**Kick-off: six-rotor agricultural spraying drone**

Our dealers serve growers on small terraced plots that a tractor cannot enter. They want a battery drone that sprays these plots and, between sprayings, carries sacks of seed or fertiliser up to them. We expect to sell 200 a year.

**Work**
- Payload 25 kg, as liquid, slung goods or both. The tank holds at least 14 litres.
- Spray at least 4 L/min at 3 bar. The wet parts must stand 6 bar.
- Hover for six minutes with the full 25 kg on one charge.
- Total thrust at least 1.7 times the loaded weight. Design each arm for 150 N of rotor thrust.
- Power comes from two packs that our customers already own: six cells, 22.2 V, 16 Ah, 180 x 74 x 65 mm, 1.95 kg each.

**Size and handling**
- At most 2.8 m across the turning blades, for 3 m farm tracks.
- For transport, one person folds it without tools to at most 1.2 m wide and 0.85 m high, standing on its own gear under a pickup's cover.
- At most 25 kg with packs and an empty tank, so that two people can lift it.
- It stands on a 15° slope and survives a 3 g landing fully loaded.

**Environment**
Spray mist, fertiliser dust, and a hose-down every evening.

**Cost and shop**
Aim for a factory cost of 4,000 euros without packs, and at most 30,000 euros of hard tooling for the model. We assemble farm drones and buy in most of our machining. We have no laminating shop, so we cannot lay up shaped shells, and fitting by hand must stay short.

**Design reasoning**

**What the load asks of the rotors**

I started from a mass budget of 18.9 kg including packs, but the pieces, the wires and an allowance for a sling come to 23.7 kg. With 25 kg on board that is 48.7 kg, or 478 N, so each rotor hovers at 80 N.

Hover power falls as propeller diameter rises, so I want large discs. With the motors 890 mm from the centre, neighbouring motors are also 890 mm apart. Discs of 860 mm then leave 30 mm between tips and make 2,640 mm overall. A 785 mm propeller would need about 10% more ideal power for the same lift, and the hover would fall further short of six minutes.

A 785 mm rotor that lifts 150 N with 5.5 N m at 4,000 rpm, enlarged in proportion to 860 mm, lifts the same with 6.0 N m at 3,330 rpm. By the square of the speed it lifts 80 N with 3.2 N m at 2,430 rpm, enough to hover at this mass. A direct-drive outrunner rated at 3.3 N m gives that without a gearbox, and its 5.7 N m peak lifts 142 N at 3,240 rpm, or 852 N with all six. The two packs go in series for 44.4 V. The shaft runs in two sealed 6901 bearings, and a circlip takes the thrust.

Each blade pulls outward with about 2.2 kN at full speed. It turns on a 10 mm steel pin held in the hub below and the plate above. Its 8.2 mm boss bears 2,200 / (10 x 8.2) = 27 MPa. The blades are injection-moulded in PA6-GF30, in two hands, 1,200 of each a year.

**Arms that thrust holds shut**

The arms must fold. Folded sideways by 90°, an arm's end lies 455 mm out and 493 mm across, or 671 mm from the centre. Six of them measure 1.31 m from side to side, so each would have to turn past 90° toward the next hinge, and the latch would have to share the thrust moment. Folded upward, they stand about 1.09 m high, and thrust pulls the joint open against its lock. So they fold down.

The pivot lies 30 mm under the tube's axis, and thrust presses the end faces together above it. The moment is 150 N x 0.435 m = 65 N m. Even if the faces met only at tube height, the 6 mm pin would see 2.2 kN, or 39 MPa in double shear. The hand screw on top holds the arm when thrust does not, at rest and in a hard landing. Folding down also sets the arm height: the pivot is 535 mm above ground and the arm reaches 493 mm beyond it, which leaves 42 mm.

The hinge halves are milled from 7075-T6. The lock screw is captive and opens in six turns. A nylon-tipped set screw keeps it from shaking loose, and a rubber pad brakes the falling arm.

A flared one-piece shell would make a neat inner arm, but we cannot laminate it. I use a sawn 35 x 2 mm 6061 tube. Where it leaves the root block it carries 150 N x 0.739 m = 111 N m on a section modulus of 1,619 mm³, which is 68 MPa. A moulded ASA fairing round it gives the canopy a clean edge to close on and the antenna mast a flat-sided seat. The six fairings cost about 0.3 kg.

The outer tube has the same section in phenolic laminate, which saves about 0.75 kg over six aluminium tubes. Its stress is 36 MPa at the hinge sleeve's mouth. It is soft, though: with a modulus near 7 GPa it bends about 15 mm at full thrust.

At the centre, extruded root blocks stand between two routed 2.5 mm laminate plates, 45 mm apart. Six M4 screws per arm go into each plate.

**One drive that comes off whole**

The speed controller sits in a milled housing directly under its motor, so the three phase leads are short and the housing carries off the heat. A gasket between housing and cover and rubber plugs round the wires keep spray out. An extruded clamp joins the housing to the tube. The loom, two AWG10 wires and a signal pair, lies free inside the arm, and its plugs pass every bore, so a drive comes off with its loom.

Each arm has a 50 A fuse on a central distribution board. The load is 23 A at the motor's rating and 58 A at full thrust, so full thrust is for seconds only.

**Liquid low, packs above it**

Blow moulding would suit the tank, but not 200 a year within this tooling budget. I choose rotational moulding in HDPE with a 3 mm wall, holding 15.7 litres. The mounting bosses are spin-welded on, so no screw pierces the wall. The filler points forward, between the two arms without nozzles.

The packs lie side by side on a plate over the tank, between lips 182 mm apart. At 180 mm they fit, but the buyer has yet to say whether theirs take QS12 plugs and give the 348 A of full thrust. Brackets hang the tank from two milled braces between the legs, and the braces also take slung cargo. The diaphragm pump, flowmeter and height radar share a plate underneath. Four tips of 1.2 L/min at 3 bar hang under the side and rear motors. The 8 mm hose runs slack under the hinges.

The legs are 22 x 1.5 mm tubes leaning 20°. At 3 g each foot takes about 358 N, which at 174 mm from the socket's mouth makes 62 N m and 134 MPa. Their sockets are investment-cast, and the skid tees are moulded nylon. The canopy is vacuum-formed ASA, which needs only a cheap tool.

**Assembly and service**

Complete arms are laid on the lower plate and plugged in, and the upper plate closes over them. The leg frames follow, then the tank with its pump, the electronics and canopy, and last the propellers and packs. Eight cross bolts free the tank, which drops 40 mm and comes out forward once its hoses and cables are off. There is no stop button: the radio disarms the motors, and pulling either battery plug cuts all power. Those plugs hang under the hub, though, inside the ring of turning blades. So the flight controller is also set to stop the motors by itself when the radio link fails on the ground, and each speed controller when its throttle signal fails. Both are tried on every drone with the blades off before it is released.

**Check against the brief**

- **Mass, 25 kg: met by estimate.** The pieces add up to an estimated 21.9 kg, plus 1.2 kg of wires and hoses. That makes 23.1 kg, and 0.6 kg kept for the sling brings it to 23.7 kg. This is 4.8 kg over my own budget, so I use it in the sums below, and the first drone is to be weighed.
- **Payload 25 kg: missed until there is a sling.** The rotors lift it, but the full load flies only with cargo on the braces, since a full tank is 15.7 kg of water. The model has no sling yet. Before release, a rated and load-tested sling that locks onto both braces must be added to the drone, or growers will knot their own and may drop a sack on someone. The drone stands too low to land over a sack, so the sling must let it land alongside, and nobody need unhook a load under turning blades. Its length and its lock are still to be worked out, and so is how it keeps clear of the hoses under the tank and, when slack, of the blades.
- **Tank, 14 L: met**, 15.7 L.
- **Spray, 4 L/min at 3 bar: met by rating**, 4.8 L/min from a 5 L/min pump. The pump's flow against 3 bar and the 6 bar proof are to be tested.
- **Six minutes with 25 kg: just missed on paper.** On 785 mm discs, hovering at 76 N a rotor, or 46.5 kg, would take 5.6 kW. The loaded 48.7 kg would need 6.0 kW, and 80% of 710 Wh would last only 5.7 minutes. The 860 mm discs bring this down to 6.0 kW x 785 / 860 = 5.5 kW, or 6.2 minutes. The packs' own 18 milliohm lose another 0.28 kW at 124 A, which leaves 5.9 minutes, so mass must come off before release. With only a full tank I expect over 8 minutes. The tips pass 30 mm apart and the motors hover at 3.2 of their rated 3.3 N m, so a hover with the full load must show both the six minutes and the motors' temperature.
- **Thrust, 1.7 times weight: likely, but not shown yet.** The motors' torque sets the limit: 150 N x 5.7 / 5.5 x 785 / 860 = 142 N each, a ratio of 852 / 478 = 1.78. This needs 38.8 V, so the rotors still reach it when the packs are down to 42 V. To be confirmed on a thrust stand.
- **Arm load, 150 N: shown for the inner tubes only**, at 68 MPa against a yield of about 240 MPa. The laminate's grade must still be chosen, and its strength when wet and in fatigue set against the 36 MPa. The laminate tubes' bending and vibration are to be tested.
- **Width in flight, 2.8 m: met**, 2,640 mm.
- **Folded, 1.2 m by 0.85 m: met**, about 1,170 mm wide and 739 mm high over the antenna. Locks and blades fold by hand.
- **15° slope: met.** The foam ends 238 mm fore and aft of centre. Even with the centre of mass at arm height, 565 mm, and 50 mm off the middle, it tips only at 18°.
- **3 g landing: to be tested.** On four feet the leg tubes' 134 MPa stays under the yield of about 240 MPa. On two it would double to 268 MPa, so that case must be worked out and the wall thickened if need be. The nylon tees and the arm locks need a drop test.
- **Mist, dust and hose-down: to be tested.** The distribution board stands bare under a canopy that the lower plate does not seal, so it first needs a coating.
- **Cost and tooling: not costed.** The plain tube under a fairing, the rotationally moulded tank, the formed canopy and the extruded clamps and root blocks all serve them. Quotes for parts and tools must still be gathered and added up, and the hours of fitting by hand counted.

design.py (build123d, millimetres) builds the pieces and their assembly, and ends with product, the parts list, where each made piece names the folder of its shop programs. Its other words: bodies: what moves as one, the first standing still; joins: how the copies of a body hold; joints: a tree, each at 0 in the pose drawn; stops: copies that meet at the end of a range; order: each copy with the way it comes from, and how far; show: about six seconds of the product at work; bends: pressed aside as the other moves; carries: the load of its use; yearly: how many are made in a year; spec: the ratings, loads, sizes and flows of such a product; drives: what moves each axis; tools: tool points with their payload; balances: it walks, flies, swims or balances; harnesses: wires and cables with their ends, holds and runs, cut to length; tolerances: datums, sizes and fits that matter, by piece. Part 1 of 4:

FILE: design.py
"""Six-rotor agricultural spraying drone. The front, with the filler, is -y."""

import functools
import math

from build123d import *


def sin(degrees):
    return math.sin(math.radians(degrees))


def cos(degrees):
    return math.cos(math.radians(degrees))


def tan(degrees):
    return math.tan(math.radians(degrees))


def turned(x, y, degrees):
    return x * cos(degrees) - y * sin(degrees), x * sin(degrees) + y * cos(degrees)


def corners(x, y):
    return [(x, y), (-x, y), (-x, -y), (x, -y)]


def both_sides(half):
    return half + [(-x, y) for x, y in half[::-1] if x]


# Metric coarse threads, ISO 261, and their clearance holes, ISO 273
PITCH = {3: 0.5, 4: 0.7, 5: 0.8, 6: 1.0}
TAP_DRILL = {3: 2.5, 4: 3.3, 5: 4.2, 6: 5.0}
CLEAR = {3: 3.4, 4: 4.5, 5: 5.5, 6: 6.6}
RIVET_HOLE, RIVET_GRIP = 3.3, 5.1
LEAD_IN = 0.8

# Layout
ARMS = range(6)
NOZZLE_ARMS = range(4)
ARM_STEP = 60
ARM_Z = 565
MOTOR_R = 890
HINGE_R = 455
PROPELLER_ANGLES = (39, 50, 85, 16, 0, 108)
HANDLE_ANGLES = (180, 0, 180, 0, 180, 0)

ROOT_W, ROOT_H, ROOT_CORNER = 46, 42, 5
ROOT_FROM, FLARE_FROM = 96, 146
FLARE_END_D = 38
FAIRING_WALL, FAIRING_PLAY, DRAIN_D = 1.4, 0.1, 4.2

# Root blocks
ROOT_LUG, ROOT_SCREW_Y, ROOT_THREAD = (8, 13), 18, 9
ROOT_SCREWS = [(ROOT_FROM + x, y) for x in (6, 25, 44) for y in (-ROOT_SCREW_Y, ROOT_SCREW_Y)]
ROOT_RIVET_X, ROOT_NOSE_L = ROOT_FROM + 15, 5

# Hub plates
PLATE_T, HUB_GAP = 2.5, 45
HUB_FLOOR_Z = ARM_Z - HUB_GAP / 2
HUB_UNDER_Z = HUB_FLOOR_Z - PLATE_T
HUB_TOP_Z = HUB_FLOOR_Z + HUB_GAP + PLATE_T
PLATE_R, PLATE_FLAT, PLATE_POINT_R, PLATE_CORNER = 158, 34, 162, 8
HUB_OPENING_D = 180
HUB_POST_THREAD = 10
LUG_NOTCH_R, LUG_NOTCH_W = 143, 24
GROMMET_AT, GROMMET_HOLE, GROMMET_BORE = (71, -39), 18, 14

# Canopy; heights count from the arms' axis
CANOPY_SHEET, CANOPY_WALL = 2, 1.4
CANOPY_R, CANOPY_FLAT, CANOPY_NOSE = 168, 33, 182
CANOPY_RIM_Z, CANOPY_EAVE_Z, CANOPY_DRAFT = -27, 33, 3
CANOPY_BAND_Z, CANOPY_BAND = 5, 1.5
CANOPY_PLAN = both_sides([(0, -CANOPY_NOSE), turned(CANOPY_R, -CANOPY_FLAT, -60), turned(CANOPY_R, CANOPY_FLAT, -60), turned(CANOPY_R, 0, -30), (CANOPY_R, -CANOPY_FLAT),
                          (CANOPY_R, CANOPY_FLAT), turned(CANOPY_R, 0, 30), turned(CANOPY_R, -CANOPY_FLAT, 60), turned(CANOPY_R, CANOPY_FLAT, 60)])
CANOPY_CROWN_Y = -10
CANOPY_ROOF = (53, 700)  # top and radius of the lowest dome
CANOPY_TIERS = [  # top, radius, outlines, their height, lean of the step
    (68, 520, [both_sides([(68, -220), (114, -75), (120, 8), (78, 59)]), both_sides([(93, -40), (88, 220)])], 44, 45),
    (81, 400, [both_sides([(56, -230), (70, -35), (68, 40), (29, 88)]), both_sides([(45, 0), (34, 230)])], 60, 45),
    (85, 400, [both_sides([(0, -105), (14, -40), (12, 40), (0, 70)])], 82, 66),
]
NOSE_NOTCHES = [(32, -24), (8, -11)]  # width and top, for the camera's bracket and, behind that, its cable
ARM_NOTCH_PLAY = 1
LUG_ANGLES = (30, 150, 210, 330)
LUG_SCREW_R, LUG_FROM, LUG_W, LUG_H = 153, 146, 20, 16
ANTENNA_AT, ANTENNA_L, ANTENNA_HOLE = (66, 82), 96, 6.5  # hole for an SMA bulkhead
ANTENNA_PAD_D, ANTENNA_PAD_H = 14, 1.5

# Fold hinge; x counts from the joint face
TUBE_D, TUBE_WALL, TUBE_L = 35, 2, 463
SOCKET_D = 35.1
SLEEVE_D, SLEEVE_L = 41, 48
FLARE_TO = HINGE_R - SLEEVE_L - 0.5
BEAD_D, BEAD_L = 43, 4
FLUTE_D, FLUTE_DEPTH, FLUTE_ANGLE, FLUTE_FROM, FLUTE_TO = 4, 0.8, 45, 14, 40
FLUTES = both_sides([turned((SLEEVE_D + FLUTE_D) / 2 - FLUTE_DEPTH, 0, FLUTE_ANGLE)])
INNER_WEB, OUTER_WEB, HINGE_BORE = 13, 6, 30
CABLE_WAY_TOP, CABLE_WAY_CORNER, CABLE_WAY_EDGE = 2.5, 5.5, 0.6
CLIP_ROOM, CLIP_ROOM_Z = (16, 8.4, 3.2), 4  # for the lock screw's clip, walled off from the cable
HINGE_RIVET_X = 40
PIVOT_DROP, PIVOT_D, EYE_R, EYE_TOP, EYE_CORNER = 30, 6, 8, 6.5, 5
KEEL_L, KEEL_W, KEEL_STEP, KEEL_BLEND, KEEL_FLAT = 24, 26, 22, 5.5, 12
EYE_W, HEEL_R, FORK_GAP, FORK_CORNER, FOLD_STOP = 14, 9, 16.2, 3.2, 8.5
BUSH_BORE, BUSH_OD, BUSH_L, BUSH_FLANGE, BUSH_WALL, BUSH_CH = PIVOT_D, 8, 7, 12, 1, 0.6
BRAKE, BRAKE_T, BRAKE_SUNK = (14, 8, 3.2), 4, 3  # the heel squeezes it by 0.5 when flying and 1 when folded
LOCK_X, LOCK_PAD_Z, LOCK_PAD_W = -7, 22, 20
TONGUE_L, TONGUE_TOP, TONGUE_BACK = 17, 27.5, 6
LOCK_COLLAR_D, LOCK_COLLAR_H, LOCK_HEAD_D, LOCK_HEAD_H, LOCK_SHANK = 14, 5.5, 12, 14.5, 20
LOCK_CONE_H = 3  # a 90 degree cone under the collar draws the arm home from 4 degrees short
LOCK_CONE_D, LOCK_SEAT_Z = LOCK_COLLAR_D - 2 * LOCK_CONE_H, TONGUE_TOP - LOCK_CONE_H
LOCK_RELIEF_D, LOCK_RELIEF_W = 4.6, 2
LOCK_TIP_D, LOCK_TIP_L, LOCK_GROOVE_D = 4.9, 1.2, 4  # for a DIN 6799 clip, which stops the opened screw
DRAG_Z, DRAG_L = 18.5, 8  # a nylon-tipped set screw keeps the lock screw from shaking loose
DRAG_FACE_D, DRAG_FACE_Y = 5, 9.5  # the spot face on which its hole is drilled
LOCK_OPEN, FOLD_ANGLE = 2160, 90
HANDLE_D, HANDLE_L, HANDLE_WALL, HANDLE_CHAMFER, HANDLE_SLOT, HANDLE_Z = 5, 40, 1, 1, 0.6, 10  # a spring pin, ISO 8752
PIN_D, PIN_HEAD_D, PIN_HEAD_H, PIN_L = 5.96, 9, 2, KEEL_W + 3
PIN_GROOVE_AT, PIN_GROOVE_D, CLIP_GROOVE_W = KEEL_W + 0.1, 5, 0.8  # for a DIN 6799 clip
LOCK_THREAD_END = LOCK_TIP_L + CLIP_GROOVE_W - LOCK_SHANK

# Motor clamp; x counts from the motor's axis, z from the tube's
CLAMP_FROM, CLAMP_TO, CLAMP_D = -43, 42, 41
CLAMP_TOP, CLAMP_FLANGE_T = 20.5, 3
JAW_W, JAW_DROP, JAW_TO, CLAMP_SLIT = 16, 33, 18, 2
JAW_SCREWS_X, JAW_SCREW_Z = (-36, -14, 8), -26
CLAMP_SLOTS_X, CLAMP_SLOT = (-27, 17), (11, 5)
CLAMP_RIVET_X = -5
WIRE_WINDOW_X, WIRE_WINDOW = 25, (18, 20, 5)
LINER_H, RUBBER_PRESS = 4, 0.3

# Controller housing
BOX_FROM, BOX_TO, BOX_W, BOX_CORNER = -76, 44, 54, 4
COVER_T = 1.5
BOX_Z, BOX_TOP = CLAMP_TOP + COVER_T, 43
PROW_L, PROW_CHIN, PROW_TOP, RAMP_FROM, RAMP_TO, RAMP_BLEND = 5, 42, 47, -74, -52, 10
BOX_WALL, BOX_CEILING, BOX_BOSS_R, BOX_INNER_CORNER = 3, 38, 3.5, 3.5
BOX_RIM, BOX_GASKET_T, BOX_GASKET_FITTED = 0.8, 1, 0.8  # the rim stops the cover
ROOF_POCKETS = [(27, 20, 24), (-58, 28, 26)]  # middle, length and width; the first leaves 4 mm over the wires' solder joints
ROOF_POCKET_Z, ROOF_POCKET_CORNER = 41.2, 6.5
FLANGE_SCREWS = [(x, y) for x in (-20, 28) for y in (-23.5, 23.5)]
COVER_SCREWS = [(-60, -23.5), (-60, 23.5)]
CLIP_RECESS_D, CLIP_RECESS_DEPTH, COVER_THREAD, MOTOR_SINK_D = 20, 3.5, 9, 9.2

# Speed controller
BOARD_T, BOARD_HOLE, ESC_PLAY = 1.6, 3.2, 0.7
HEAT_PAD, HEAT_PAD_T, HEAT_PAD_FITTED = (30, 30, 3), 1, 0.8
ESC_SCREWS = [(x, y) for x in (-68, -30, 36) for y in (-19, 19)]  # the middle pair presses the transistors onto the pad
ESC_LEDGE_Y, ESC_THREAD, ESC_DRILLED = 16.5, 4.2, 5
ESC_Z = BOX_CEILING - HEAT_PAD_FITTED
POWER_WIRE_D, POWER_HOLE, PAIR_D = 5.2, 3.5, 3  # AWG10, and a thin pair in its sleeve
PHASE_X, PHASE_PITCH, PHASE_SLOT, BASE_SLOT = -28, 7.2, (23, 8.5), (21, 6.5)
SUPPLY_X, SIGNAL_X, WIRE_Y, SOLDER_CONE = 22, 30, 4.4, 0.9

# Arm lamp; z counts outward from the clamp's end
LENS_D, LENS_H, LENS_WALL, LENS_FLANGE_T = 36, 15, 2, 3
LENS_SPIGOT_D, LENS_SPIGOT_L, LENS_SEAT_Z, LENS_ROOM_D = 34.8, 7, 2, 29
LENS_TAB_W, LENS_SCREW_Z, LENS_PILOT, LENS_SCREW_HOLE = 13, -3.5, 1.7, 2.4
LAMP_BOARD_D, LAMP_BOARD_W, LENS_BOSS_Y, LENS_BOSS_W = 30.2, 26, 13, 5

# Motor: bearings 6901-2RS with C3 play, since their aluminium seat must still grip when hot; circlip DIN 471
SHAFT_D, BEARING_D, BEARING_W, BEARING_GAP = 12, 24, 6, 10
BASE_D, BASE_T = 70, 3.5
BASE_PILOT_D, BASE_PILOT_L, PILOT_SEAT_DEPTH = 28, 1.5, 1.7
POST_D, POST_SHOULDER_D, POST_H, POST_LIP_D = 45, 48, 23.5, 21
MOTOR_SCREWS = [turned(17.5, 0, 45 + 90 * n) for n in range(4)]
MOTOR_THREAD = 10
STATOR_Z, STATOR_D, STATOR_H, STATOR_YOKE_D, TEETH, MAGNETS = 49, 86, 13, 62, 36, 42
MOTOR_D, RING_BORE, RING_Z, RING_H = 96, 92, 47, 17
BELL_Z, BELL_RIM_TOP, BELL_TOP, BELL_FLAT_D = RING_Z + RING_H, 71, 77, 36
BELL_BORE, BELL_CEILING, BELL_SPIGOT, RING_PLAY = 89, 70, 1.8, 0.02
BELL_SEAT_Z = (BELL_CEILING + BELL_TOP) / 2
VENTS, VENT_Z, VENT_H, VENT_D, VENT_R = 16, 66, 2.5, 16, 51.5
COLLAR_D, COLLAR_Z = 15.5, BOX_TOP + 2 * BEARING_W + BEARING_GAP
SHAFT_END_Z, SHAFT_HEAD_D, SHAFT_HEAD_H, SHAFT_PRESS = 40, 16, 2, 0.04
CIRCLIP_GROOVE_D, CIRCLIP_GROOVE_W, CIRCLIP_T = 11.5, 1.1, 1
SPACER_D, COLLAR_BORE = 23.9, 12.1  # the outer and the inner spacer are faced to one length within 0.02
SPACER_RIB_D, SPACER_RIB_W, SPACER_LEAD_IN = 20.4, 2, 0.5
BOND_GAP, PILOT_PLAY, BEARING_PRESS = 0.06, 0.05, 0.02

# Propeller
BLADE_PIVOT_R, BLADE_EYE_D, BLADE_ROOT_T, BLADE_BORE, BLADE_BOSS_D, BLADE_BOSS_T = 30, 30, 6, 10.2, 18, 8.2
SHIM_D, SHIM_T, DISC_D, DISC_T, DISC_FITTED = 16, 0.5, 20, 0.5, 0.8  # the disc spring, 1.15 high when free, presses with 225 N
PIVOT_GAP = BLADE_BOSS_T + 2 * SHIM_T + DISC_FITTED
BLADE_PIN_D, BLADE_PIN_HEAD, BLADE_PIN_PILOT = 10, (13, 1.5), (7, 2.8)  # bears the blade's 2.2 kN in both cheeks
BLADE_PIN_THREAD = 11.5
HUB_W, HUB_DISC_D, HUB_T, HUB_BLOCK_L, TOP_PLATE_T = 24, 34, 6, 24, 3
HUB_H = HUB_T + PIVOT_GAP
HUB_SCREWS = [turned(12, 0, 45 + 90 * n) for n in range(4)]
TOP_PLATE_HOLES = [(-18, 7), (0, 10), (18, 7)]  # place and diameter
BLADE_FOLD, BLADE_HEEL = 101, 14.5
BLADE_Z = BELL_TOP + HUB_T + SHIM_T + BLADE_BOSS_T / 2
CHORD_SHARES = (0, 0.08, 0.25, 0.5, 0.75, 1)
BLADE_ROWS = [  # from the pivot, leading edge y and z, chord, pitch angle, thickness, edge thickness, camber
    (16, BLADE_EYE_D / 2, 0, BLADE_EYE_D, 0, BLADE_ROOT_T, BLADE_ROOT_T, 0),
    (43, 16, 2.5, 45, 16, 5, 2, 1),
    (72, 21, 5, 71, 18.5, 4.6, 1.2, 2.5),
    (113, 25, 5.5, 84, 17, 4.4, 1, 3.3),
    (145, 24.5, 5.5, 81, 15, 4.2, 1, 3.3),
    (177, 23, 5.5, 76, 13.5, 4, 1, 3.1),
    (209, 21.5, 5.5, 69, 12, 3.8, 1, 2.8),
    (241, 19.5, 5.5, 62, 11, 3.5, 1, 2.5),
    (272, 18, 5.5, 57, 10, 3.2, 1, 2.2),
    (304, 16.5, 5.5, 51, 9, 2.9, 1, 2),
    (336, 15, 5.5, 46, 8, 2.6, 1, 1.6),
    (368, 13, 5.5, 40, 7.5, 2.3, 1, 1.3),
    (399.4, 11, 5.5, 34, 7, 2, 1, 1.1),
]

# Landing gear; lengths along a leg count from the skid's axis
TRACK, LEG_Y, LEG_LEAN = 592, 58, 20
LEG_D, SKID_D, GEAR_WALL, SKID_L = 22, 20, 1.5, 470
FOAM_D, FOAM_BORE, FOAM_L = 36, 19.5, 153
PLUG_HEAD, PLUG_DEPTH, PLUG_PRESS = 3, 11, 0.5
SKID_Z = FOAM_D / 2
LEG_SPAN = (HUB_UNDER_Z - SKID_Z) / cos(LEG_LEAN)
LEG_TOP_X = TRACK / 2 - LEG_SPAN * sin(LEG_LEAN)
LEG_FROM, LEG_L, LEG_BOLT_IN = 13, 532, 18
LEG_SOCKET_D, LEG_SOCKET_DEPTH, LEG_FLANGE, LEG_FLANGE_X, LEG_FLANGE_T = 28, 35, (45, 48), -3.5, 6
LEG_SOCKET_CORE = 20
LEG_SEAT = LEG_SPAN - LEG_FROM - LEG_L
LEG_FLANGE_SCREWS = [(6, -18.5), (6, 18.5), (-19, 0)]
LEG_SCREWS = [(side * (LEG_TOP_X + x), row + y) for side in (1, -1) for row in (-LEG_Y, LEG_Y) for x, y in LEG_FLANGE_SCREWS]
TEE_D, TEE_L, TEE_BRANCH_D, TEE_H = 28, 30, 27, 42
TEE_CORE_D, TEE_CORE_Z = 19.4, 2
BORE_DRAFT, TUBE_PLAY = 0.5, 0.1
BRACE_AT, BRACE_H, BRACE_WEB, BRACE_RING_D, BRACE_BORE = 302, 18, 5, 28, LEG_D + TUBE_PLAY
BRACE_EAR_L, BRACE_EAR_W, BRACE_BOLTS_X, BRACE_SLIT, BRACE_BLEND = 36, 14, (-31, -21), 2, 4.5
BRANCH_SCREWS_Y = (-11, 11)
BRACE_RIVET_GRIP = 4.6  # a rivet through each collar sets its height on the leg

# Tank; each facet is a point and an outward direction, given for the +x side
TANK_WALL, TANK_CORNER, TANK_BLEND = 3, 12, 5
TANK_TOP, TANK_SHELF, TANK_FLOOR = 338, 282, 118
TANK_CHIN = ((0, -185, 220), (0, -1, -1.5))
TANK_BELLY = [((0, 0, TANK_SHELF), (0, 0, 1)), ((0, 0, TANK_FLOOR), (0, 0, -1)), ((162, 0, 0), (1, 0, 0)), ((0, 173, 0), (0.03, 1, 0)),
              ((162, 128, 0), (1, 1, 0)), ((162, -115, 0), (1, -1, 0)), ((0, -205, 0), (0, -1, 0)),
              ((162, 0, 235), (1, 0, -1)), ((0, 173, 200), (0, 1, -1.4)), ((162, -100, 249), (1, -0.6, -1)), TANK_CHIN]
TANK_BACK = [((0, 0, TANK_TOP), (0, 0, 1)), ((0, 0, 255), (0, 0, -1)), ((100, 0, TANK_TOP), (1, 0, 0.4)), ((0, 159, TANK_TOP), (0.03, 1, 0)),
             ((0, -127.5, TANK_TOP), (0, -1, 0.5)), ((100, -86, TANK_TOP), (1, -1, 0.85))]
TANK_THROAT = [((0, -205, 372), (0, 0.4, 1)), ((0, -205, 372), (0, -0.2, 1)), ((46, -255, 0), (1, -0.16, 0)), ((0, -255, 0), (0, -1, 0)),
               ((0, -100, 0), (0, 1, 0)), ((0, -185, 226), TANK_CHIN[1])]
CAP_AT, NECK_LEAN = (0, -265, 399), 12
NECK_D, NECK_PITCH, NECK_MOUTH, NECK_CORNER = 110, 3, 88, 6
CAP_D, CAP_H, CAP_T, CAP_BEVEL, CAP_DISH_D, CAP_DISH, CAP_VENT = 120, 22, 4.5, 4, 92, 1.5, 5
CAP_FLUTES, CAP_FLUTE_D, CAP_FLUTE_R, CAP_FLUTE_H = 36, 6, 62, 15
CAP_RELIEF_D, CAP_RELIEF_W = 111, 5
GASKET_T, GASKET_FITTED = 3, 2  # closed-cell foam, which 35 N press onto the neck's bead
NECK_BEAD_D, NECK_BEAD_W, NECK_BEAD_H = 97, 1.5, 1.5
NECK_TOP, NECK_SEAT = -CAP_T - GASKET_FITTED, -CAP_H - 0.5
NECK_BORE, NECK_SPIGOT_D, NECK_SPIGOT_L = 82, 87.9, 4
BOSS_D, BOSS_H, INSERT_D, INSERT_FLANGE = 22, 8, 9, (14, 1.5)  # welded onto the tank, whose wall stays shut
HANGER_BOSSES = corners(138, LEG_Y)
DECK_BOSSES = corners(80, 76)
SUMP_BOSSES = [(x, y - 4) for x, y in corners(26, 13)]
OUTLET_Y, OUTLET_HOLE, OUTLET_Z = 34, 16, 100
HANGER_T, HANGER_L, HANGER_H, HANGER_EYE_R, HANGER_RELIEF = 1.5, 22, 16, 5.5, 5
HANGER_Z = TANK_SHELF + BOSS_H
HANGER_EYES = [(TRACK / 2 - BRACE_AT * sin(LEG_LEAN) + x * cos(LEG_LEAN) - HANGER_BOSSES[0][0],
                SKID_Z + BRACE_AT * cos(LEG_LEAN) + x * sin(LEG_LEAN) - HANGER_Z) for x in BRACE_BOLTS_X]

# Batteries
DECK, DECK_T, DECK_LIP, DECK_Z = (176, 182), 1.5, 9, TANK_TOP + BOSS_H
DECK_WINDOWS, DECK_WINDOW = corners(35, 38), (52, 62, 8)
MAT, MAT_T = (144, 174, 6), 1
PACK, PACK_X, PACK_Z = (74, 180, 65), 37.5, DECK_Z + DECK_T + MAT_T
STRAP_Y, STRAP_W, STRAP_T, STRAP_TAIL_L, STRAP_TAIL_DROOP = (-52, 24), 20, 2, 120, 52
STRAP_SLOT_X, STRAP_SLOT = 76.5, (26, 4)
PACK_LEAD_Z = 36

# Pump, radar and plumbing
PUMP_POST_L = 35
PUMP_DECK_Z = TANK_FLOOR - BOSS_H - PUMP_POST_L
PUMP_PLATE = [(34, -118), (34, -42), (54, -36), (54, 0), (34, 16), (12, 24), (12, 76), (-12, 76), (-12, 24), (-34, 16), (-34, -118)]
TIE_Y, TIE_PITCH, TIE_SLOT = 65, 10, (8, 3)
PUMP_Y, PUMP_AXIS_Z, PORT_X, PORT_Y, PORT_Z = -90, 21, 42, 18, 12
PUMP_SCREWS = [(x, PUMP_Y + y) for x, y in corners(20, 14)]
VALVE_SCREWS = [(x, PUMP_Y + y) for x, y in corners(13, 14)]
RADAR_Y, RADAR_SIZE, RADAR_FOOT = -84, (72, 72, 15), 4
RADAR_SCREWS = [(-26, -57), (26, -57)]
METER_Y, METER_L = -18, 56
METER_SCREWS = [(PORT_X, METER_Y - 9), (PORT_X, METER_Y + 9)]
METER_SOCKET, RADAR_SOCKET = (PORT_X + 14, METER_Y, PORT_Z), (RADAR_SIZE[0] / 2 + 4, RADAR_Y + 12, -RADAR_FOOT - 4.5)  # mouths of M5 sockets
DRIVER_AT, DRIVER_SIZE, DRIVER_CENTRE = 170, (50, 18, 56), (-40, -28)
DRIVER_SCREWS = [(DRIVER_CENTRE[0] - 8, DRIVER_CENTRE[1] + z) for z in (-18, 18)]
DRIVER_RING_D, DRIVER_RING_H, DRIVER_PLATE_T, DRIVER_EAR_Y, DRIVER_BOLT_Y = 29, 16, 6, 32, 18.5
SPLITTER_X, SPLITTER_AXIS, SPLITTER_TOP, SPLITTER_REACH, SPLITTER_PORTS = -6, (-17, DRIVER_EAR_Y + 7), 20, -37, (-11, 4)
BRANCH_X, BRANCH_PORT_Y, BRANCH_L, FITTING_D, FITTING_TAB_T = -BRACE_WEB / 2 - 7.5, 7.5, 24, 14, 3
HOSE_D, HOSE_CLIP_R, HOSE_CLIP_DROP = 8, 508, 30
COUPLER_R, COUPLER_DROP, COUPLER_L = 790, 42, 36

# Drop nozzle
STIRRUP_T, STIRRUP_Z, STIRRUP_L, STIRRUP_H, STIRRUP_CORNER = 2, -40, 34, 19, 3
STEM_X = (JAW_SCREWS_X[1] + JAW_SCREWS_X[2]) / 2
STEM_D, STEM_FOOT_D, STEM_FOOT_AT, STEM_THREAD_AT, STEM_L = 19, 21, 84, 100, 114
STEM_THREAD_D, STEM_PITCH, STEM_RELIEF_D, STEM_RELIEF_W = 18, 1.5, 15.8, 3
STEM_BORE, STEM_BORE_L, STRAINER_BORE, STRAINER_BORE_L, STEM_PORT_AT = 8, 96, 10.5, 36, 21
PORT_FACE_D, PORT_FACE_X = 10, 8.5
STEM_TAPER = 3
STEM_TOP_THREAD = 10
NOZZLE_CAP_D, NOZZLE_GRIP_D, NOZZLE_GRIP_H, NOZZLE_CAP_H, NOZZLE_DISC_D, NOZZLE_DISC_T = 30, 34, 5, 31, 48, 3
NOZZLE_CAP_AT = STEM_THREAD_AT + 1
TIP_D, TIP_HOLE, TIP_FLANGE_D, TIP_FLANGE_T, STRAINER_FLANGE_T = 12, 12.5, 15, 2.5, 1.5
TIP_SEAL_D, TIP_SEAL_T, TIP_SEAL_FITTED = 16, 2, 1.6  # one on each side of the strainer's flange; they pass the cap's thread
NOZZLE_SEAT = STEM_L + STRAINER_FLANGE_T + 2 * TIP_SEAL_FITTED + TIP_FLANGE_T - NOZZLE_CAP_AT
NOZZLE_THREAD_L, NOZZLE_RELIEF_D, NOZZLE_RELIEF_W = 12.5, 18.4, 6
BARB_L, BARB_THREAD, BARB_SEAL_T = 13, 6, 1

# Satellite antenna
MAST_ARM, MAST_R, MAST_D, MAST_L, MAST_Z = 4, 203, 6, 130, 28
SADDLE_L, SADDLE_WALL, SADDLE_BOLT_Y, SADDLE_EAR_T, SADDLE_POST_D, SADDLE_POST_TOP = 16, 3, 30, 6.5, 13, 50
SADDLE_PEG_D = 4  # stands in the fairing's drain hole, so that the saddle cannot walk down the taper
PUCK_D, PUCK_H, PUCK_SEAT_D, PUCK_SEAT_T = 60, 13, 30, 3

# Camera and searchlight
CAMERA_Y, CAMERA_Z, LAMP_Z = -194, 579, 551
SHEET_T, BEND_R = 3, 3
CAMERA_BRACKET_W, CAMERA_FOOT_FROM, CAMERA_HOOD_Z, CAMERA_HOOD_L = 30, -132, 598, 18
CAMERA_FOOT_SCREWS = [(-8, -146), (8, -146)]
CAMERA_SCREWS_X, CAMERA_CABLE_HOLE = (-7, 7), 11

# Electronics in the hub
PDB_R, PDB_TRIM_R, PDB_TAIL_W, PDB_TAIL_Y, PDB_T = 62, 67, 58, 92, 2
SIGNAL_OFFSETS, MOTOR_BUS_AT, AUX_OUTLETS = [16 * side for side in (1, -1, 1, -1, -1, 1)], (0, 50), both_sides([(8, -56)])
MOTOR_BUS = (2, 1, 6, 5, 4, 3)  # the motors, from pin 1 on
VOLTS, PHASE_AMPS, ARM_AMPS, FUSE_AMPS, THRUST = 44.4, 42, 23, 50, 150  # for each motor: its rated current, what its controller then draws, and its fuse
PDB_POSTS, PDB_POST_L, TRAY_POST_L = corners(52, 30), 10, 20
PDB_Z = HUB_FLOOR_Z + PDB_POST_L
TRAY_Z = PDB_Z + PDB_T + TRAY_POST_L
TRAY, TRAY_WAIST, TRAY_NOTCH_W = (114, 70), 54, 46
SOCKET_AT, SOCKET_SIZE, SOCKET_PITCH, SOCKET_PIN_D, PLUG_H = (20, 74), (16, 32, 20), 16, 8, 28
SOCKET_EARS, SOCKET_EAR_W, SOCKET_EAR_T = both_sides([(12, 0)]), 8, 6  # screwed to the lower plate, which takes the plugs' push and pull
SOCKET_SCREWS = both_sides([(SOCKET_AT[0] + x, SOCKET_AT[1]) for x, _ in SOCKET_EARS])
CONTROLLER, DAMPER_T = (46, 68, 16), 3
CONTROLLER_Z = TRAY_Z + PLATE_T + DAMPER_T
CONTROLLER_PORTS = {  # JST GH sockets: place, way out, pins
    "power": ((8, -34), (0, -1), 6), "camera": ((-10, -34), (0, -1), 4), "motors": ((-8, 34), (0, 1), 8), "radio": ((12, 34), (0, 1), 6),
    "pump": ((23, -14), (1, 0), 2), "flow": ((23, -2), (1, 0), 3), "radar": ((23, 11), (1, 0), 4), "satellite": ((-23, -10), (-1, 0), 5)}
MODULE, POWER_MODULE_Y, RECEIVER_Y = (30, 40, 12), -118, 118

STANDING = (Align.CENTER, Align.CENTER, Align.MIN)
HANGING = (Align.CENTER, Align.CENTER, Align.MAX)


# Features that several pieces share


def rods(places, d, start, end, plane=Plane.XY):
    """Round bodies square to a plane, to be taken away as holes."""
    with BuildPart(mode=Mode.PRIVATE) as cutters:
        with BuildSketch(plane.offset(start)):
            with Locations(*places):
                Circle(d / 2)
        extrude(amount=end - start)
    return cutters.part


def tapped(places, size, mouth, depth):
    """Blind threads along z, drilled three pitches deeper; a negative depth goes down."""
    end = mouth + depth
    return rods(places, size, mouth, end) + rods(places, TAP_DRILL[size], end, end + math.copysign(3 * PITCH[size], depth))


def spun(*profile):
    """A body of revolution about z from (diameter, z) corners."""
    with BuildPart(mode=Mode.PRIVATE) as body:
        with BuildSketch(Plane.XZ):
            with BuildLine():
                Polyline(*[(d / 2, z) for d, z in profile], close=True)
            make_face()
        revolve(axis=Axis.Z)
    return body.part


def lead_in(d, mouth, way):
    """The chamfer of a bore along z that opens upward (1) or downward (-1)."""
    return spun((0, mouth), (d + 2 * LEAD_IN, mouth), (d, mouth - way * LEAD_IN), (0, mouth - way * LEAD_IN))


def faceted(facets, inset, corner=0):
    """The convex body behind the facets, each moved inward by inset, with round edges if a corner radius is given."""
    with BuildPart(mode=Mode.PRIVATE) as body:
        Box(2000, 2000, 2000)
        for point, outward in facets:
            split(bisect_by=Plane(point, z_dir=outward).offset(-(corner or inset)), keep=Keep.BOTTOM)
        if corner:
            offset(amount=corner - inset, kind=Kind.ARC)
            skin = sorted(body.faces(), key=lambda face: [round(v, 2) for v in face.center()])
            add(Solid(Shell(skin)), mode=Mode.REPLACE)
    return body.part


def leaning(outline, z, lean):
    """Facets through an anticlockwise outline that lean inward as they rise."""
    return [((x0, y0, z), Vector(y1 - y0, x0 - x1, 0).normalized() * cos(lean) + Vector(0, 0, sin(lean)))
            for (x0, y0), (x1, y1) in zip(outline, outline[1:] + outline[:1])]


def creases(body):
    """The edges at which two faces meet at an angle, longest first."""
    normals = {}
    for face in body.faces():
        for edge in face.edges():
            normals.setdefault(edge, []).append(face.normal_at(edge @ 0.5))
    sharp = [edge for edge, pair in normals.items() if pair[0].dot(pair[-1]) < 0.995]
    return sorted(sharp, key=lambda edge: [round(v, 2) for v in (-edge.length, *edge @ 0.5)])


def left_and_right(facets):
    return facets + [((-p[0], p[1], p[2]), (-n[0], n[1], n[2])) for p, n in facets if n[0]]


def channel(inside, height, t, length):
    """A U of sheet along x, standing on z = 0."""
    with BuildPart(mode=Mode.PRIVATE) as body:
        with BuildSketch(Plane.YZ):
            with Locations((0, height)):
                RectangleRounded(inside + 2 * t, 2 * height, 2 * t)
                RectangleRounded(inside, 2 * (height - t), t, mode=Mode.SUBTRACT)
            Rectangle(2 * inside, 2 * height, mode=Mode.INTERSECT)
        extrude(amount=length / 2, both=True)
    return body.part


# Hub


def root_screw_places():
    return [turned(x, y, ARM_STEP * k) for k in ARMS for x, y in ROOT_SCREWS]


def make_lower_plate():
    with BuildPart() as plate:
        with BuildSketch() as outline:
            sector = [(PLATE_R, -PLATE_FLAT), (PLATE_R, PLATE_FLAT), turned(PLATE_POINT_R, 0, ARM_STEP / 2)]
            Polygon(*[turned(x, y, ARM_STEP * k) for k in ARMS for x, y in sector], align=None)
            fillet(outline.vertices(), PLATE_CORNER)
            with Locations(*root_screw_places(), *LEG_SCREWS, *CAMERA_FOOT_SCREWS, *[turned(LUG_SCREW_R, 0, a) for a in LUG_ANGLES]):
                Circle(CLEAR[4] / 2, mode=Mode.SUBTRACT)
            with Locations(*PDB_POSTS, *SOCKET_SCREWS):
                Circle(CLEAR[3] / 2, mode=Mode.SUBTRACT)
            with Locations(GROMMET_AT):
                Circle(GROMMET_HOLE / 2, mode=Mode.SUBTRACT)
            with Locations(*both_sides([SOCKET_AT])):
                RectangleRounded(SOCKET_SIZE[0] + 0.6, SOCKET_SIZE[1] + 0.6, 4, mode=Mode.SUBTRACT)
        extrude(amount=PLATE_T)
    return plate.part


def make_upper_plate():
    with BuildPart() as plate:
        with BuildSketch() as outline:
            Polygon(*[turned(PLATE_R, y, ARM_STEP * k) for k in ARMS for y in (-PLATE_FLAT, PLATE_FLAT)], align=None)
            with Locations(*[Rot(0, 0, a) * Pos(LUG_NOTCH_R, 0) for a in LUG_ANGLES]):
                Rectangle(LUG_NOTCH_W, LUG_NOTCH_W, align=(Align.MIN, Align.CENTER), mode=Mode.SUBTRACT)  # the canopy's lugs pass here
            fillet(outline.vertices(), 4)
            Circle(HUB_OPENING_D / 2, mode=Mode.SUBTRACT)
            with Locations(*root_screw_places(), *LEG_SCREWS):
                Circle(CLEAR[4] / 2, mode=Mode.SUBTRACT)
        extrude(amount=PLATE_T)
    return plate.part


def flare_section(x, grown=0):
    """The fairing's outline at x, grown all round."""
    share = (x - FLARE_FROM) / (FLARE_TO - FLARE_FROM)
    w, h, corner = (a + (b - a) * share for a, b in ((ROOT_W, FLARE_END_D), (ROOT_H, FLARE_END_D), (ROOT_CORNER, FLARE_END_D / 2 - 1)))
    with BuildSketch(Plane.YZ.offset(x), mode=Mode.PRIVATE) as section:
        RectangleRounded(w + 2 * grown, h + 2 * grown, corner + grown)
    return section.sketch.face()


def fairing_blank():
    with BuildPart() as fairing:
        for grown, mode in ((0, Mode.ADD), (-FAIRING_WALL, Mode.SUBTRACT)):
            loft([flare_section(x, grown) for x in (FLARE_FROM, FLARE_TO)], ruled=True, mode=mode)
    return fairing.part


def make_arm_fairing():
    with BuildPart() as fairing:
        add(fairing_blank())
        add(rods([(MAST_R, 0)], DRAIN_D, -ROOT_H, 0), mode=Mode.SUBTRACT)
    return fairing.part


def root_block_section(bore):
    """A sleeve with a lug at each corner for the plates' screws."""
    with BuildSketch(Plane.YZ, mode=Mode.PRIVATE) as section:
        Circle(SLEEVE_D / 2)
        with Locations(*corners(ROOT_SCREW_Y, (HUB_GAP - ROOT_LUG[1]) / 2)):
            Rectangle(*ROOT_LUG)
        fillet(section.vertices().filter_by(lambda v: abs(v.Y) > 1), 1)
        Circle(bore / 2, mode=Mode.SUBTRACT)
    return section.sketch.face()


def root_nose():
    return flare_section(FLARE_FROM + ROOT_NOSE_L, -FAIRING_WALL - FAIRING_PLAY)


def make_root_block():
    end = FLARE_FROM + ROOT_NOSE_L
    with BuildPart() as block:
        extrude(root_nose(), amount=-ROOT_NOSE_L)  # carries the fairing
        with Locations((ROOT_FROM, 0)):
            Box(FLARE_FROM - ROOT_FROM, ROOT_W, ROOT_W, align=(Align.MIN, Align.CENTER, Align.CENTER))
        extrude(root_block_section(SOCKET_D), amount=end, mode=Mode.INTERSECT)
        add(lead_in(SOCKET_D, end, 1).rotate(Axis.Y, 90), mode=Mode.SUBTRACT)
        for side in (1, -1):
            add(tapped(ROOT_SCREWS, 4, side * HUB_GAP / 2, -side * ROOT_THREAD), mode=Mode.SUBTRACT)
        add(rods([(ROOT_RIVET_X, 0)], RIVET_HOLE, -TUBE_D, TUBE_D, Plane.XZ), mode=Mode.SUBTRACT)
    return block.part


def make_inner_arm():
    with BuildPart() as arm:
        with Locations(Plane.YZ.offset(ROOT_FROM)):
            add(sleeve(TUBE_D, TUBE_D - 2 * TUBE_WALL, HINGE_R - INNER_WEB - ROOT_FROM))
        add(rods([(x, 0) for x in inner_arm_rivets()], RIVET_HOLE, -TUBE_D, TUBE_D, Plane.XZ), mode=Mode.SUBTRACT)
    return arm.part


def inner_arm_rivets():
    return ROOT_RIVET_X, HINGE_R - HINGE_RIVET_X


def dome(top, radius, inset):
    with BuildPart(mode=Mode.PRIVATE) as ball:
        with Locations((0, CANOPY_CROWN_Y, top - radius)):
            Sphere(radius - inset, rotation=(0, 90, 0))
    return ball.part


@functools.cache
def canopy_body(inset, rim_z=CANOPY_RIM_Z):
    """The canopy as a full body: a terraced dome on a faceted skirt with a band round its foot."""
    floor = [((0, 0, rim_z - inset), (0, 0, -1))]
    skirt = leaning(CANOPY_PLAN, CANOPY_EAVE_Z, CANOPY_DRAFT)
    band = [(Vector(point) + outward * CANOPY_BAND, outward) for point, outward in skirt]
    with BuildPart(mode=Mode.PRIVATE) as body:
        add(dome(*CANOPY_ROOF, inset) & faceted(skirt + floor, inset))
        for top, radius, outlines, z, lean in CANOPY_TIERS:
            add(dome(top, radius, inset) & Part() + [faceted(leaning(outline, z, lean) + skirt + floor, inset) for outline in outlines])
        add(faceted(band + leaning(CANOPY_PLAN, CANOPY_BAND_Z + 2 * CANOPY_BAND, 40) + floor + [((0, 0, CANOPY_EAVE_Z / 2), (0, 0, 1))], inset))
        with Locations(*[antenna_seat(side).offset(-inset) for side in (1, -1)]):
            flat = ANTENNA_PAD_D / 2 - inset * tan(22.5)
            Cone(flat + 2 * ANTENNA_PAD_H, flat, 2 * ANTENNA_PAD_H, align=HANGING)
    return body.part


def antenna_seat(side):
    """The antennas stand on flat pads, square to the first terrace above the canopy's lowest dome."""
    top, radius = CANOPY_TIERS[0][:2]
    x, y = side * ANTENNA_AT[0], ANTENNA_AT[1] - CANOPY_CROWN_Y
    outward = Vector(x, y, math.sqrt(radius**2 - x**2 - y**2))
    return Plane(Vector(0, CANOPY_CROWN_Y, top - radius) + outward, z_dir=outward).offset(ANTENNA_PAD_H)


def make_canopy():
    with BuildPart() as canopy:
        add(canopy_body(0))
        add(canopy_body(CANOPY_WALL, CANOPY_RIM_Z - 1), mode=Mode.SUBTRACT)
        with Locations((0, 0, ROOT_H / 2 + ARM_NOTCH_PLAY)):
            with PolarLocations(CANOPY_R, len(ARMS)):
                Box(30, ROOT_W + 2 * ARM_NOTCH_PLAY, 2 * ROOT_H, align=HANGING, mode=Mode.SUBTRACT)
        for width, top in NOSE_NOTCHES:
            with Locations((0, -CANOPY_NOSE, top)):
                Box(width, 50, ROOT_H, align=HANGING, mode=Mode.SUBTRACT)
        for side in (1, -1):
            add(rods([(0, 0)], ANTENNA_HOLE, -5, 2, antenna_seat(side)), mode=Mode.SUBTRACT)
    return canopy.part


def make_canopy_lug():
    """Bonded into a corner of the skirt; it stands on the lower plate."""
    with BuildPart() as lug:
        with Locations((LUG_FROM, 0, -HUB_GAP / 2)):
            Box(40, LUG_W, LUG_H, align=(Align.MIN, Align.CENTER, Align.MIN))
        add(canopy_body(CANOPY_WALL).rotate(Axis.Z, -LUG_ANGLES[0]), mode=Mode.INTERSECT)
        add(rods([(LUG_SCREW_R, 0)], 5, -HUB_GAP, 0), mode=Mode.SUBTRACT)  # for an M4 heat-set insert
    return lug.part


def make_distribution_board():
    with BuildPart() as board:
        with BuildSketch() as outline:
            RegularPolygon(PDB_R, 6, major_radius=False, rotation=30)
            RegularPolygon(PDB_TRIM_R, 6, major_radius=False, mode=Mode.INTERSECT)
            Rectangle(PDB_TAIL_W, PDB_TAIL_Y, align=(Align.CENTER, Align.MIN))
            fillet(outline.vertices(), 3)
            with Locations(*PDB_POSTS):
                Circle(BOARD_HOLE / 2, mode=Mode.SUBTRACT)
            with Locations(*both_sides([SOCKET_AT])):
                with GridLocations(0, SOCKET_PITCH, 1, 2):
                    Circle(SOCKET_PIN_D / 2 + 0.1, mode=Mode.SUBTRACT)
        extrude(amount=PDB_T)
    return board.part


def make_controller_tray():
    with BuildPart() as tray:
        with BuildSketch() as outline:
            Rectangle(*TRAY)
            with GridLocations(TRAY_WAIST + TRAY[0], 0, 2, 1):
                Rectangle(TRAY[0], TRAY_NOTCH_W, mode=Mode.SUBTRACT)
            fillet(outline.vertices(), 4)
            with Locations(*PDB_POSTS):
                Circle(CLEAR[3] / 2, mode=Mode.SUBTRACT)
        extrude(amount=PLATE_T)
    return tray.part


def make_damping_pad():
    with BuildPart() as pad:
        with BuildSketch():
            RectangleRounded(CONTROLLER[0] - 4, CONTROLLER[1] - 4, 4)
        extrude(amount=DAMPER_T)
    return pad.part


def make_camera_bracket():
    foot, back, hood = HUB_UNDER_Z - SHEET_T, CAMERA_Y + SHEET_T, CAMERA_Y - CAMERA_HOOD_L
    with BuildPart() as bracket:
        with BuildSketch(Plane.YZ) as side:
            Polygon((CAMERA_FOOT_FROM, foot), (CAMERA_FOOT_FROM, HUB_UNDER_Z), (back, HUB_UNDER_Z), (back, CAMERA_HOOD_Z), (hood, CAMERA_HOOD_Z),
                    (hood, CAMERA_HOOD_Z - SHEET_T), (CAMERA_Y, CAMERA_HOOD_Z - SHEET_T), (CAMERA_Y, foot), align=None)
            for corner, radius in (((back, HUB_UNDER_Z), BEND_R), ((CAMERA_Y, foot), BEND_R + SHEET_T),
                                   ((CAMERA_Y, CAMERA_HOOD_Z - SHEET_T), BEND_R), ((back, CAMERA_HOOD_Z), BEND_R + SHEET_T)):
                fillet(side.vertices().sort_by_distance(corner)[0], radius)
        extrude(amount=CAMERA_BRACKET_W / 2, both=True)
        add(rods(CAMERA_FOOT_SCREWS, CLEAR[4], foot, HUB_UNDER_Z), mode=Mode.SUBTRACT)
        add(rods([(x, CAMERA_Z) for x in CAMERA_SCREWS_X], CLEAR[3], -back, -CAMERA_Y, Plane.XZ), mode=Mode.SUBTRACT)
        add(rods([(0, LAMP_Z)], CAMERA_CABLE_HOLE, -back, -CAMERA_Y, Plane.XZ), mode=Mode.SUBTRACT)
    return bracket.part


# Fold hinge and outer arm


def hinge_section(keel_w, drop, top):
    """The sleeve with its keel below and its lock pad above, blended."""
    with BuildSketch(Plane.YZ, mode=Mode.PRIVATE) as section:
        Circle(SLEEVE_D / 2)
        Rectangle(keel_w, drop, align=(Align.CENTER, Align.MAX))
        Rectangle(LOCK_PAD_W, top, align=(Align.CENTER, Align.MIN))
        roots = section.vertices().filter_by(lambda v: abs(math.hypot(v.X, v.Y) - SLEEVE_D / 2) < 0.01 and abs(v.Y) > 1)
        fillet(roots, KEEL_BLEND)
    return section.sketch.face()


def hinge_sleeve(way):
    """The plain end with its bead, on the side of the joint face that way gives."""
    body = spun((0, KEEL_L), (SLEEVE_D, KEEL_L), (SLEEVE_D, SLEEVE_L - BEAD_L), (BEAD_D, SLEEVE_L - BEAD_L), (BEAD_D, SLEEVE_L), (0, SLEEVE_L))
    return body.rotate(Axis.Y, 90 * way)


def cable_way(way):
    """Round in the outer half; in the inner one it passes under the lock screw."""
    with BuildSketch(Plane.YZ, mode=Mode.PRIVATE) as section:
        Circle(HINGE_BORE / 2)
        if way < 0:
            with Locations((0, CABLE_WAY_TOP)):
                Rectangle(HINGE_BORE, HINGE_BORE, align=(Align.CENTER, Align.MIN), mode=Mode.SUBTRACT)
            fillet(section.vertices().group_by(Axis.Y)[-1], CABLE_WAY_CORNER)
    return section.sketch.face()


def hinge_hollows(way, web):
    """Tube socket, cable way, rivet holes and flutes."""
    with BuildPart(mode=Mode.PRIVATE) as room:
        add(spun((0, web), (SOCKET_D, web), (SOCKET_D, SLEEVE_L - 0.5), (SOCKET_D + 1, SLEEVE_L), (0, SLEEVE_L)).rotate(Axis.Y, 90 * way))
        extrude(cable_way(way), amount=web, dir=(way, 0, 0))
        mouth = Face(cable_way(way).outer_wire().offset_2d(CABLE_WAY_EDGE))
        loft([mouth, cable_way(way).moved(Pos(way * CABLE_WAY_EDGE, 0))], ruled=True)
        add(rods([(way * HINGE_RIVET_X, 0)], RIVET_HOLE, -SLEEVE_D, SLEEVE_D, Plane.XZ))
        for y, z in FLUTES:
            with BuildSketch(Plane((way * (FLUTE_FROM + FLUTE_TO) / 2, y, z), x_dir=(1, 0, 0), z_dir=(0, -z, y))):
                SlotCenterToCenter(FLUTE_TO - FLUTE_FROM, FLUTE_D)
                split(bisect_by=Plane.ZX)
            revolve(axis=Axis((0, y, z), (1, 0, 0)))
    return room.part


def make_inner_hinge():
    low, high = -PIVOT_DROP - EYE_R, -PIVOT_DROP + EYE_TOP
    with BuildPart() as hinge:
        extrude(hinge_section(KEEL_W, -low, LOCK_PAD_Z), amount=KEEL_L, both=True)
        with BuildSketch(Plane.XZ) as side:
            Polygon((-KEEL_L, -KEEL_STEP), (-KEEL_FLAT, low), (EYE_R, low), (EYE_R, high), (0, high), (0, LOCK_PAD_Z), (-KEEL_L, LOCK_PAD_Z), align=None)
            fillet(side.vertices().sort_by_distance((EYE_R, low))[0], EYE_R)
            fillet(side.vertices().sort_by_distance((EYE_R, high))[0], EYE_CORNER)
        extrude(amount=SLEEVE_D, both=True, mode=Mode.INTERSECT)
        add(hinge_sleeve(-1))
        with BuildSketch(Plane.YZ.offset(-FOLD_STOP)):  # the fork; its floor stops the folded arm
            with Locations((0, -SLEEVE_D / 2)):
                RectangleRounded(FORK_GAP, PIVOT_DROP, FORK_CORNER, align=(Align.CENTER, Align.MAX))
        extrude(amount=KEEL_L, mode=Mode.SUBTRACT)
        with BuildSketch(Plane.XY.offset(low)):  # lead-in for the eye
            Polygon((EYE_R - LEAD_IN, -FORK_GAP / 2), (EYE_R, -FORK_GAP / 2 - LEAD_IN), (EYE_R, FORK_GAP / 2 + LEAD_IN), (EYE_R - LEAD_IN, FORK_GAP / 2), align=None)
        extrude(amount=high - low, mode=Mode.SUBTRACT)
        with BuildSketch(Plane.YZ.offset(-FOLD_STOP)):
            with Locations((0, -PIVOT_DROP)):
                RectangleRounded(*BRAKE)
        extrude(amount=-BRAKE_SUNK, mode=Mode.SUBTRACT)
        with BuildSketch(Plane.YZ):
            with Locations((0, CLIP_ROOM_Z)):
                RectangleRounded(*CLIP_ROOM, align=(Align.CENTER, Align.MIN))
        extrude(amount=-INNER_WEB, mode=Mode.SUBTRACT)
        add(hinge_hollows(-1, INNER_WEB), mode=Mode.SUBTRACT)
        add(rods([(0, -PIVOT_DROP)], PIVOT_D, -KEEL_W, KEEL_W, Plane.XZ), mode=Mode.SUBTRACT)
        add(rods([(LOCK_X, 0)], 6, CLIP_ROOM_Z + 1, LOCK_PAD_Z), mode=Mode.SUBTRACT)
        for d, floor in ((DRAG_FACE_D, DRAG_FACE_Y), (4, 0)):
            add(rods([(LOCK_X, DRAG_Z)], d, floor, SLEEVE_D, Plane.XZ), mode=Mode.SUBTRACT)
    return hinge.part


def make_outer_hinge():
    high, heel = -PIVOT_DROP + EYE_TOP, -PIVOT_DROP - FOLD_STOP
    with BuildPart() as hinge:
        extrude(hinge_section(EYE_W, -heel, TONGUE_TOP), amount=KEEL_L, both=True)
        with BuildSketch(Plane.XZ) as side:
            Polygon((0, high), (-EYE_R, high), (-EYE_R, heel), (EYE_R, heel), (KEEL_L, -KEEL_STEP), (KEEL_L, KEEL_STEP), (TONGUE_BACK, TONGUE_TOP),
                    (-TONGUE_L, TONGUE_TOP), (-TONGUE_L, LOCK_PAD_Z), (0, LOCK_PAD_Z), align=None)
            fillet(side.vertices().sort_by_distance((-EYE_R, heel))[0], HEEL_R)
            fillet(side.vertices().sort_by_distance((-EYE_R, high))[0], EYE_CORNER)
        extrude(amount=SLEEVE_D, both=True, mode=Mode.INTERSECT)
        add(hinge_sleeve(1))
        add(hinge_hollows(1, OUTER_WEB), mode=Mode.SUBTRACT)
        add(rods([(0, -PIVOT_DROP)], BUSH_OD, -KEEL_W, KEEL_W, Plane.XZ), mode=Mode.SUBTRACT)
        with BuildSketch(Plane.XY.offset(LOCK_PAD_Z)):  # the tongue slips off the slackened screw
            SlotCenterPoint((-TONGUE_L, 0), (LOCK_X, 0), CLEAR[6])
        extrude(amount=TONGUE_TOP, mode=Mode.SUBTRACT)
        with Locations((LOCK_X, 0, TONGUE_TOP)):
            Cone(CLEAR[6] / 2 - 0.5, LOCK_COLLAR_D / 2, (LOCK_COLLAR_D - CLEAR[6]) / 2 + 0.5, align=HANGING, mode=Mode.SUBTRACT)
    return hinge.part

def make_fold_brake():
    """Rubs on the outer half's heel: it slows a falling arm, and holds the folded one with some 3 N m."""
    with BuildPart() as pad:
        with BuildSketch():
            RectangleRounded(*BRAKE)
        extrude(amount=BRAKE_T)
    return pad.part


def make_hinge_pin():
    with BuildPart() as pin:
        add(spun((0, -PIN_HEAD_H), (PIN_HEAD_D, -PIN_HEAD_H), (PIN_HEAD_D, 0), (PIN_D, 0), (PIN_D, PIN_L - 0.5), (PIN_D - 1, PIN_L), (0, PIN_L)))
        with BuildSketch(Plane.XY.offset(PIN_GROOVE_AT)):
            Circle(PIN_D)
            Circle(PIN_GROOVE_D / 2, mode=Mode.SUBTRACT)
        extrude(amount=CLIP_GROOVE_W, mode=Mode.SUBTRACT)
    return pin.part


def make_lock_screw():
    with BuildPart() as screw:
        add(spun((0, -LOCK_SHANK), (LOCK_TIP_D, -LOCK_SHANK), (LOCK_TIP_D, LOCK_TIP_L - LOCK_SHANK), (LOCK_GROOVE_D, LOCK_TIP_L - LOCK_SHANK),
                 (LOCK_GROOVE_D, LOCK_THREAD_END), (LOCK_TIP_D, LOCK_THREAD_END), (6, LOCK_THREAD_END + 0.5), (6, -LOCK_RELIEF_W), (LOCK_RELIEF_D, -LOCK_RELIEF_W),
                 (LOCK_RELIEF_D, 0), (LOCK_CONE_D, 0), (LOCK_COLLAR_D, LOCK_CONE_H), (LOCK_COLLAR_D, LOCK_COLLAR_H),
                 (LOCK_HEAD_D, LOCK_COLLAR_H + 1), (LOCK_HEAD_D, LOCK_HEAD_H - 0.5), (LOCK_HEAD_D - 1, LOCK_HEAD_H), (0, LOCK_HEAD_H)))
        add(rods([(0, HANDLE_Z)], HANDLE_D, -LOCK_HEAD_D, LOCK_HEAD_D, Plane.YZ), mode=Mode.SUBTRACT)
    return screw.part


def make_outer_tube():
    with BuildPart() as tube:
        with BuildSketch(Plane.YZ):
            Circle(TUBE_D / 2)
            Circle(TUBE_D / 2 - TUBE_WALL, mode=Mode.SUBTRACT)
        extrude(amount=TUBE_L)
        add(rods([(x, 0) for x in tube_rivets()], RIVET_HOLE, -TUBE_D, TUBE_D, Plane.XZ), mode=Mode.SUBTRACT)
        extrude(tube_notch(), amount=TUBE_D, mode=Mode.SUBTRACT)
    return tube.part


def tube_notch():
    """The tube runs on to the lens and shuts the clamp's slots and slit; the wires come in through this notch."""
    length, width, corner = WIRE_WINDOW
    with BuildSketch(mode=Mode.PRIVATE) as notch:
        with Locations((MOTOR_R + WIRE_WINDOW_X + length / 2 - HINGE_R - OUTER_WEB, 0)):
            RectangleRounded(2 * length + 1, width, corner)
    return notch.sketch.face()


def tube_rivets():
    return HINGE_RIVET_X - OUTER_WEB, MOTOR_R + CLAMP_RIVET_X - HINGE_R - OUTER_WEB


# Motor mount


def motor_clamp_section():
    with BuildSketch(mode=Mode.PRIVATE) as section:
        Circle(CLAMP_D / 2)
        with Locations((0, CLAMP_TOP)):
            Rectangle(BOX_W, CLAMP_FLANGE_T, align=(Align.CENTER, Align.MAX))
            Rectangle(30, 10, align=(Align.CENTER, Align.MAX))
        Rectangle(JAW_W, JAW_DROP, align=(Align.CENTER, Align.MAX))
        fillet(section.vertices().filter_by(lambda v: abs(v.Y) > 1 and abs(v.X) > 1), 1)
        Circle(SOCKET_D / 2, mode=Mode.SUBTRACT)
    return section.sketch.face()


def make_motor_clamp():
    jaw_screws = [(x, JAW_SCREW_Z) for x in JAW_SCREWS_X]
    with BuildPart() as clamp:
        with BuildSketch(Plane.YZ.offset(CLAMP_FROM)):
            add(motor_clamp_section())
        extrude(amount=CLAMP_TO - CLAMP_FROM)
        Box(-2 * CLAMP_FROM, CLAMP_SLIT, JAW_DROP, align=HANGING, mode=Mode.SUBTRACT)
        with Locations((JAW_TO, 0, -CLAMP_D / 2)):
            Box(CLAMP_TO, BOX_W, JAW_DROP, align=(Align.MIN, Align.CENTER, Align.MAX), mode=Mode.SUBTRACT)
        with BuildSketch():
            with Locations((WIRE_WINDOW_X, 0)):
                RectangleRounded(*WIRE_WINDOW)
        extrude(amount=CLAMP_TOP, mode=Mode.SUBTRACT)
        with BuildSketch(Plane.XZ):
            with Locations(*[(x, 0) for x in CLAMP_SLOTS_X]):
                SlotOverall(*CLAMP_SLOT, rotation=90)
            with Locations((CLAMP_RIVET_X, 0)):
                Circle(RIVET_HOLE / 2)
            with Locations((CLAMP_TO + LENS_SCREW_Z, 0)):
                Circle(LENS_SCREW_HOLE / 2)
        extrude(amount=BOX_W, both=True, mode=Mode.SUBTRACT)
        add(rods(jaw_screws, CLEAR[4], 0, JAW_W, Plane.XZ), mode=Mode.SUBTRACT)
        add(rods(jaw_screws, 4, -JAW_W, 0, Plane.XZ), mode=Mode.SUBTRACT)
        add(rods(FLANGE_SCREWS, CLEAR[3], 0, CLAMP_TOP), mode=Mode.SUBTRACT)
    return clamp.part


def housing_outline(inset=0, corner=BOX_CORNER, start=BOX_FROM):
    with BuildSketch(mode=Mode.PRIVATE) as outline:
        with Locations(((start + BOX_TO) / 2, 0)):
            RectangleRounded(BOX_TO - start - 2 * inset, BOX_W - 2 * inset, corner)
    return outline.sketch.face()


def housing_hollow():
    screws = FLANGE_SCREWS + COVER_SCREWS
    with BuildSketch(mode=Mode.PRIVATE) as hollow:
        add(housing_outline(BOX_WALL, BOX_INNER_CORNER))
        with Locations(*screws):
            Circle(BOX_BOSS_R, mode=Mode.SUBTRACT)
        fillet([v for v in hollow.vertices() if any(abs(v.X - x) < BOX_BOSS_R for x, _ in screws) and abs(v.Y) > BOX_W / 2 - BOX_WALL - 0.01], BOX_INNER_CORNER)
    return hollow.sketch.face()


def ceiling_recess():
    """The room behind the board, which rests on a ledge along each side."""
    with BuildSketch(mode=Mode.PRIVATE) as recess:
        with Locations(((BOX_FROM + BOX_TO) / 2, 0)):
            RectangleRounded(BOX_TO - BOX_FROM - 2 * BOX_WALL - 1, 2 * ESC_LEDGE_Y, ROOF_POCKET_CORNER)
    return recess.sketch.face()


def make_controller_housing():
    prow = BOX_FROM - PROW_L
    with BuildPart() as housing:
        with BuildSketch(Plane.XZ) as side:
            Polygon((BOX_FROM, BOX_Z), (BOX_TO, BOX_Z), (BOX_TO, BOX_TOP), (RAMP_TO, BOX_TOP), (RAMP_FROM, PROW_TOP), (prow, PROW_TOP), (prow, PROW_CHIN), align=None)
            fillet(side.vertices().sort_by_distance((RAMP_TO, BOX_TOP))[0], RAMP_BLEND)
        extrude(amount=BOX_W, both=True)
        extrude(housing_outline(start=prow), amount=2 * PROW_TOP, mode=Mode.INTERSECT)
        extrude(housing_hollow(), amount=ESC_Z, mode=Mode.SUBTRACT)
        extrude(housing_outline(BOX_RIM, BOX_CORNER - BOX_RIM), amount=BOX_Z + BOX_GASKET_FITTED, mode=Mode.SUBTRACT)
        extrude(ceiling_recess(), amount=BOX_CEILING, mode=Mode.SUBTRACT)
        with BuildSketch():
            for x, length, width in ROOF_POCKETS:
                with Locations((x, 0)):
                    RectangleRounded(length, width, ROOF_POCKET_CORNER)
        extrude(amount=ROOF_POCKET_Z, mode=Mode.SUBTRACT)
        add(tapped(FLANGE_SCREWS + COVER_SCREWS, 3, BOX_Z, COVER_THREAD), mode=Mode.SUBTRACT)
        for d, depth in ((3, ESC_THREAD), (TAP_DRILL[3], ESC_DRILLED)):  # blind, so that the roof stays tight
            add(rods(ESC_SCREWS, d, ESC_Z, ESC_Z + depth), mode=Mode.SUBTRACT)
        with Locations(Plane.XY.offset(ESC_Z).reverse()):
            with Locations(*MOTOR_SCREWS):
                CounterSinkHole(CLEAR[4] / 2, MOTOR_SINK_D / 2 + BOX_CEILING - ESC_Z, counter_sink_angle=90)
        for d, depth in ((CLIP_RECESS_D, CLIP_RECESS_DEPTH), (BASE_PILOT_D, PILOT_SEAT_DEPTH)):
            add(rods([(0, 0)], d, BOX_TOP - depth, BOX_TOP), mode=Mode.SUBTRACT)
        with BuildSketch(Plane.XY.offset(BOX_CEILING)):
            with Locations((PHASE_X, 0)):
                SlotOverall(*PHASE_SLOT, rotation=90)
        extrude(amount=BOX_TOP, mode=Mode.SUBTRACT)
    return housing.part


def make_housing_gasket():
    with BuildPart() as gasket:
        with BuildSketch():
            add(housing_outline(BOX_RIM + 0.1, BOX_CORNER - BOX_RIM))
            add(housing_hollow(), mode=Mode.SUBTRACT)
            with Locations(*FLANGE_SCREWS, *COVER_SCREWS):
                Circle(CLEAR[3] / 2, mode=Mode.SUBTRACT)
        extrude(amount=BOX_GASKET_T)
    return gasket.part
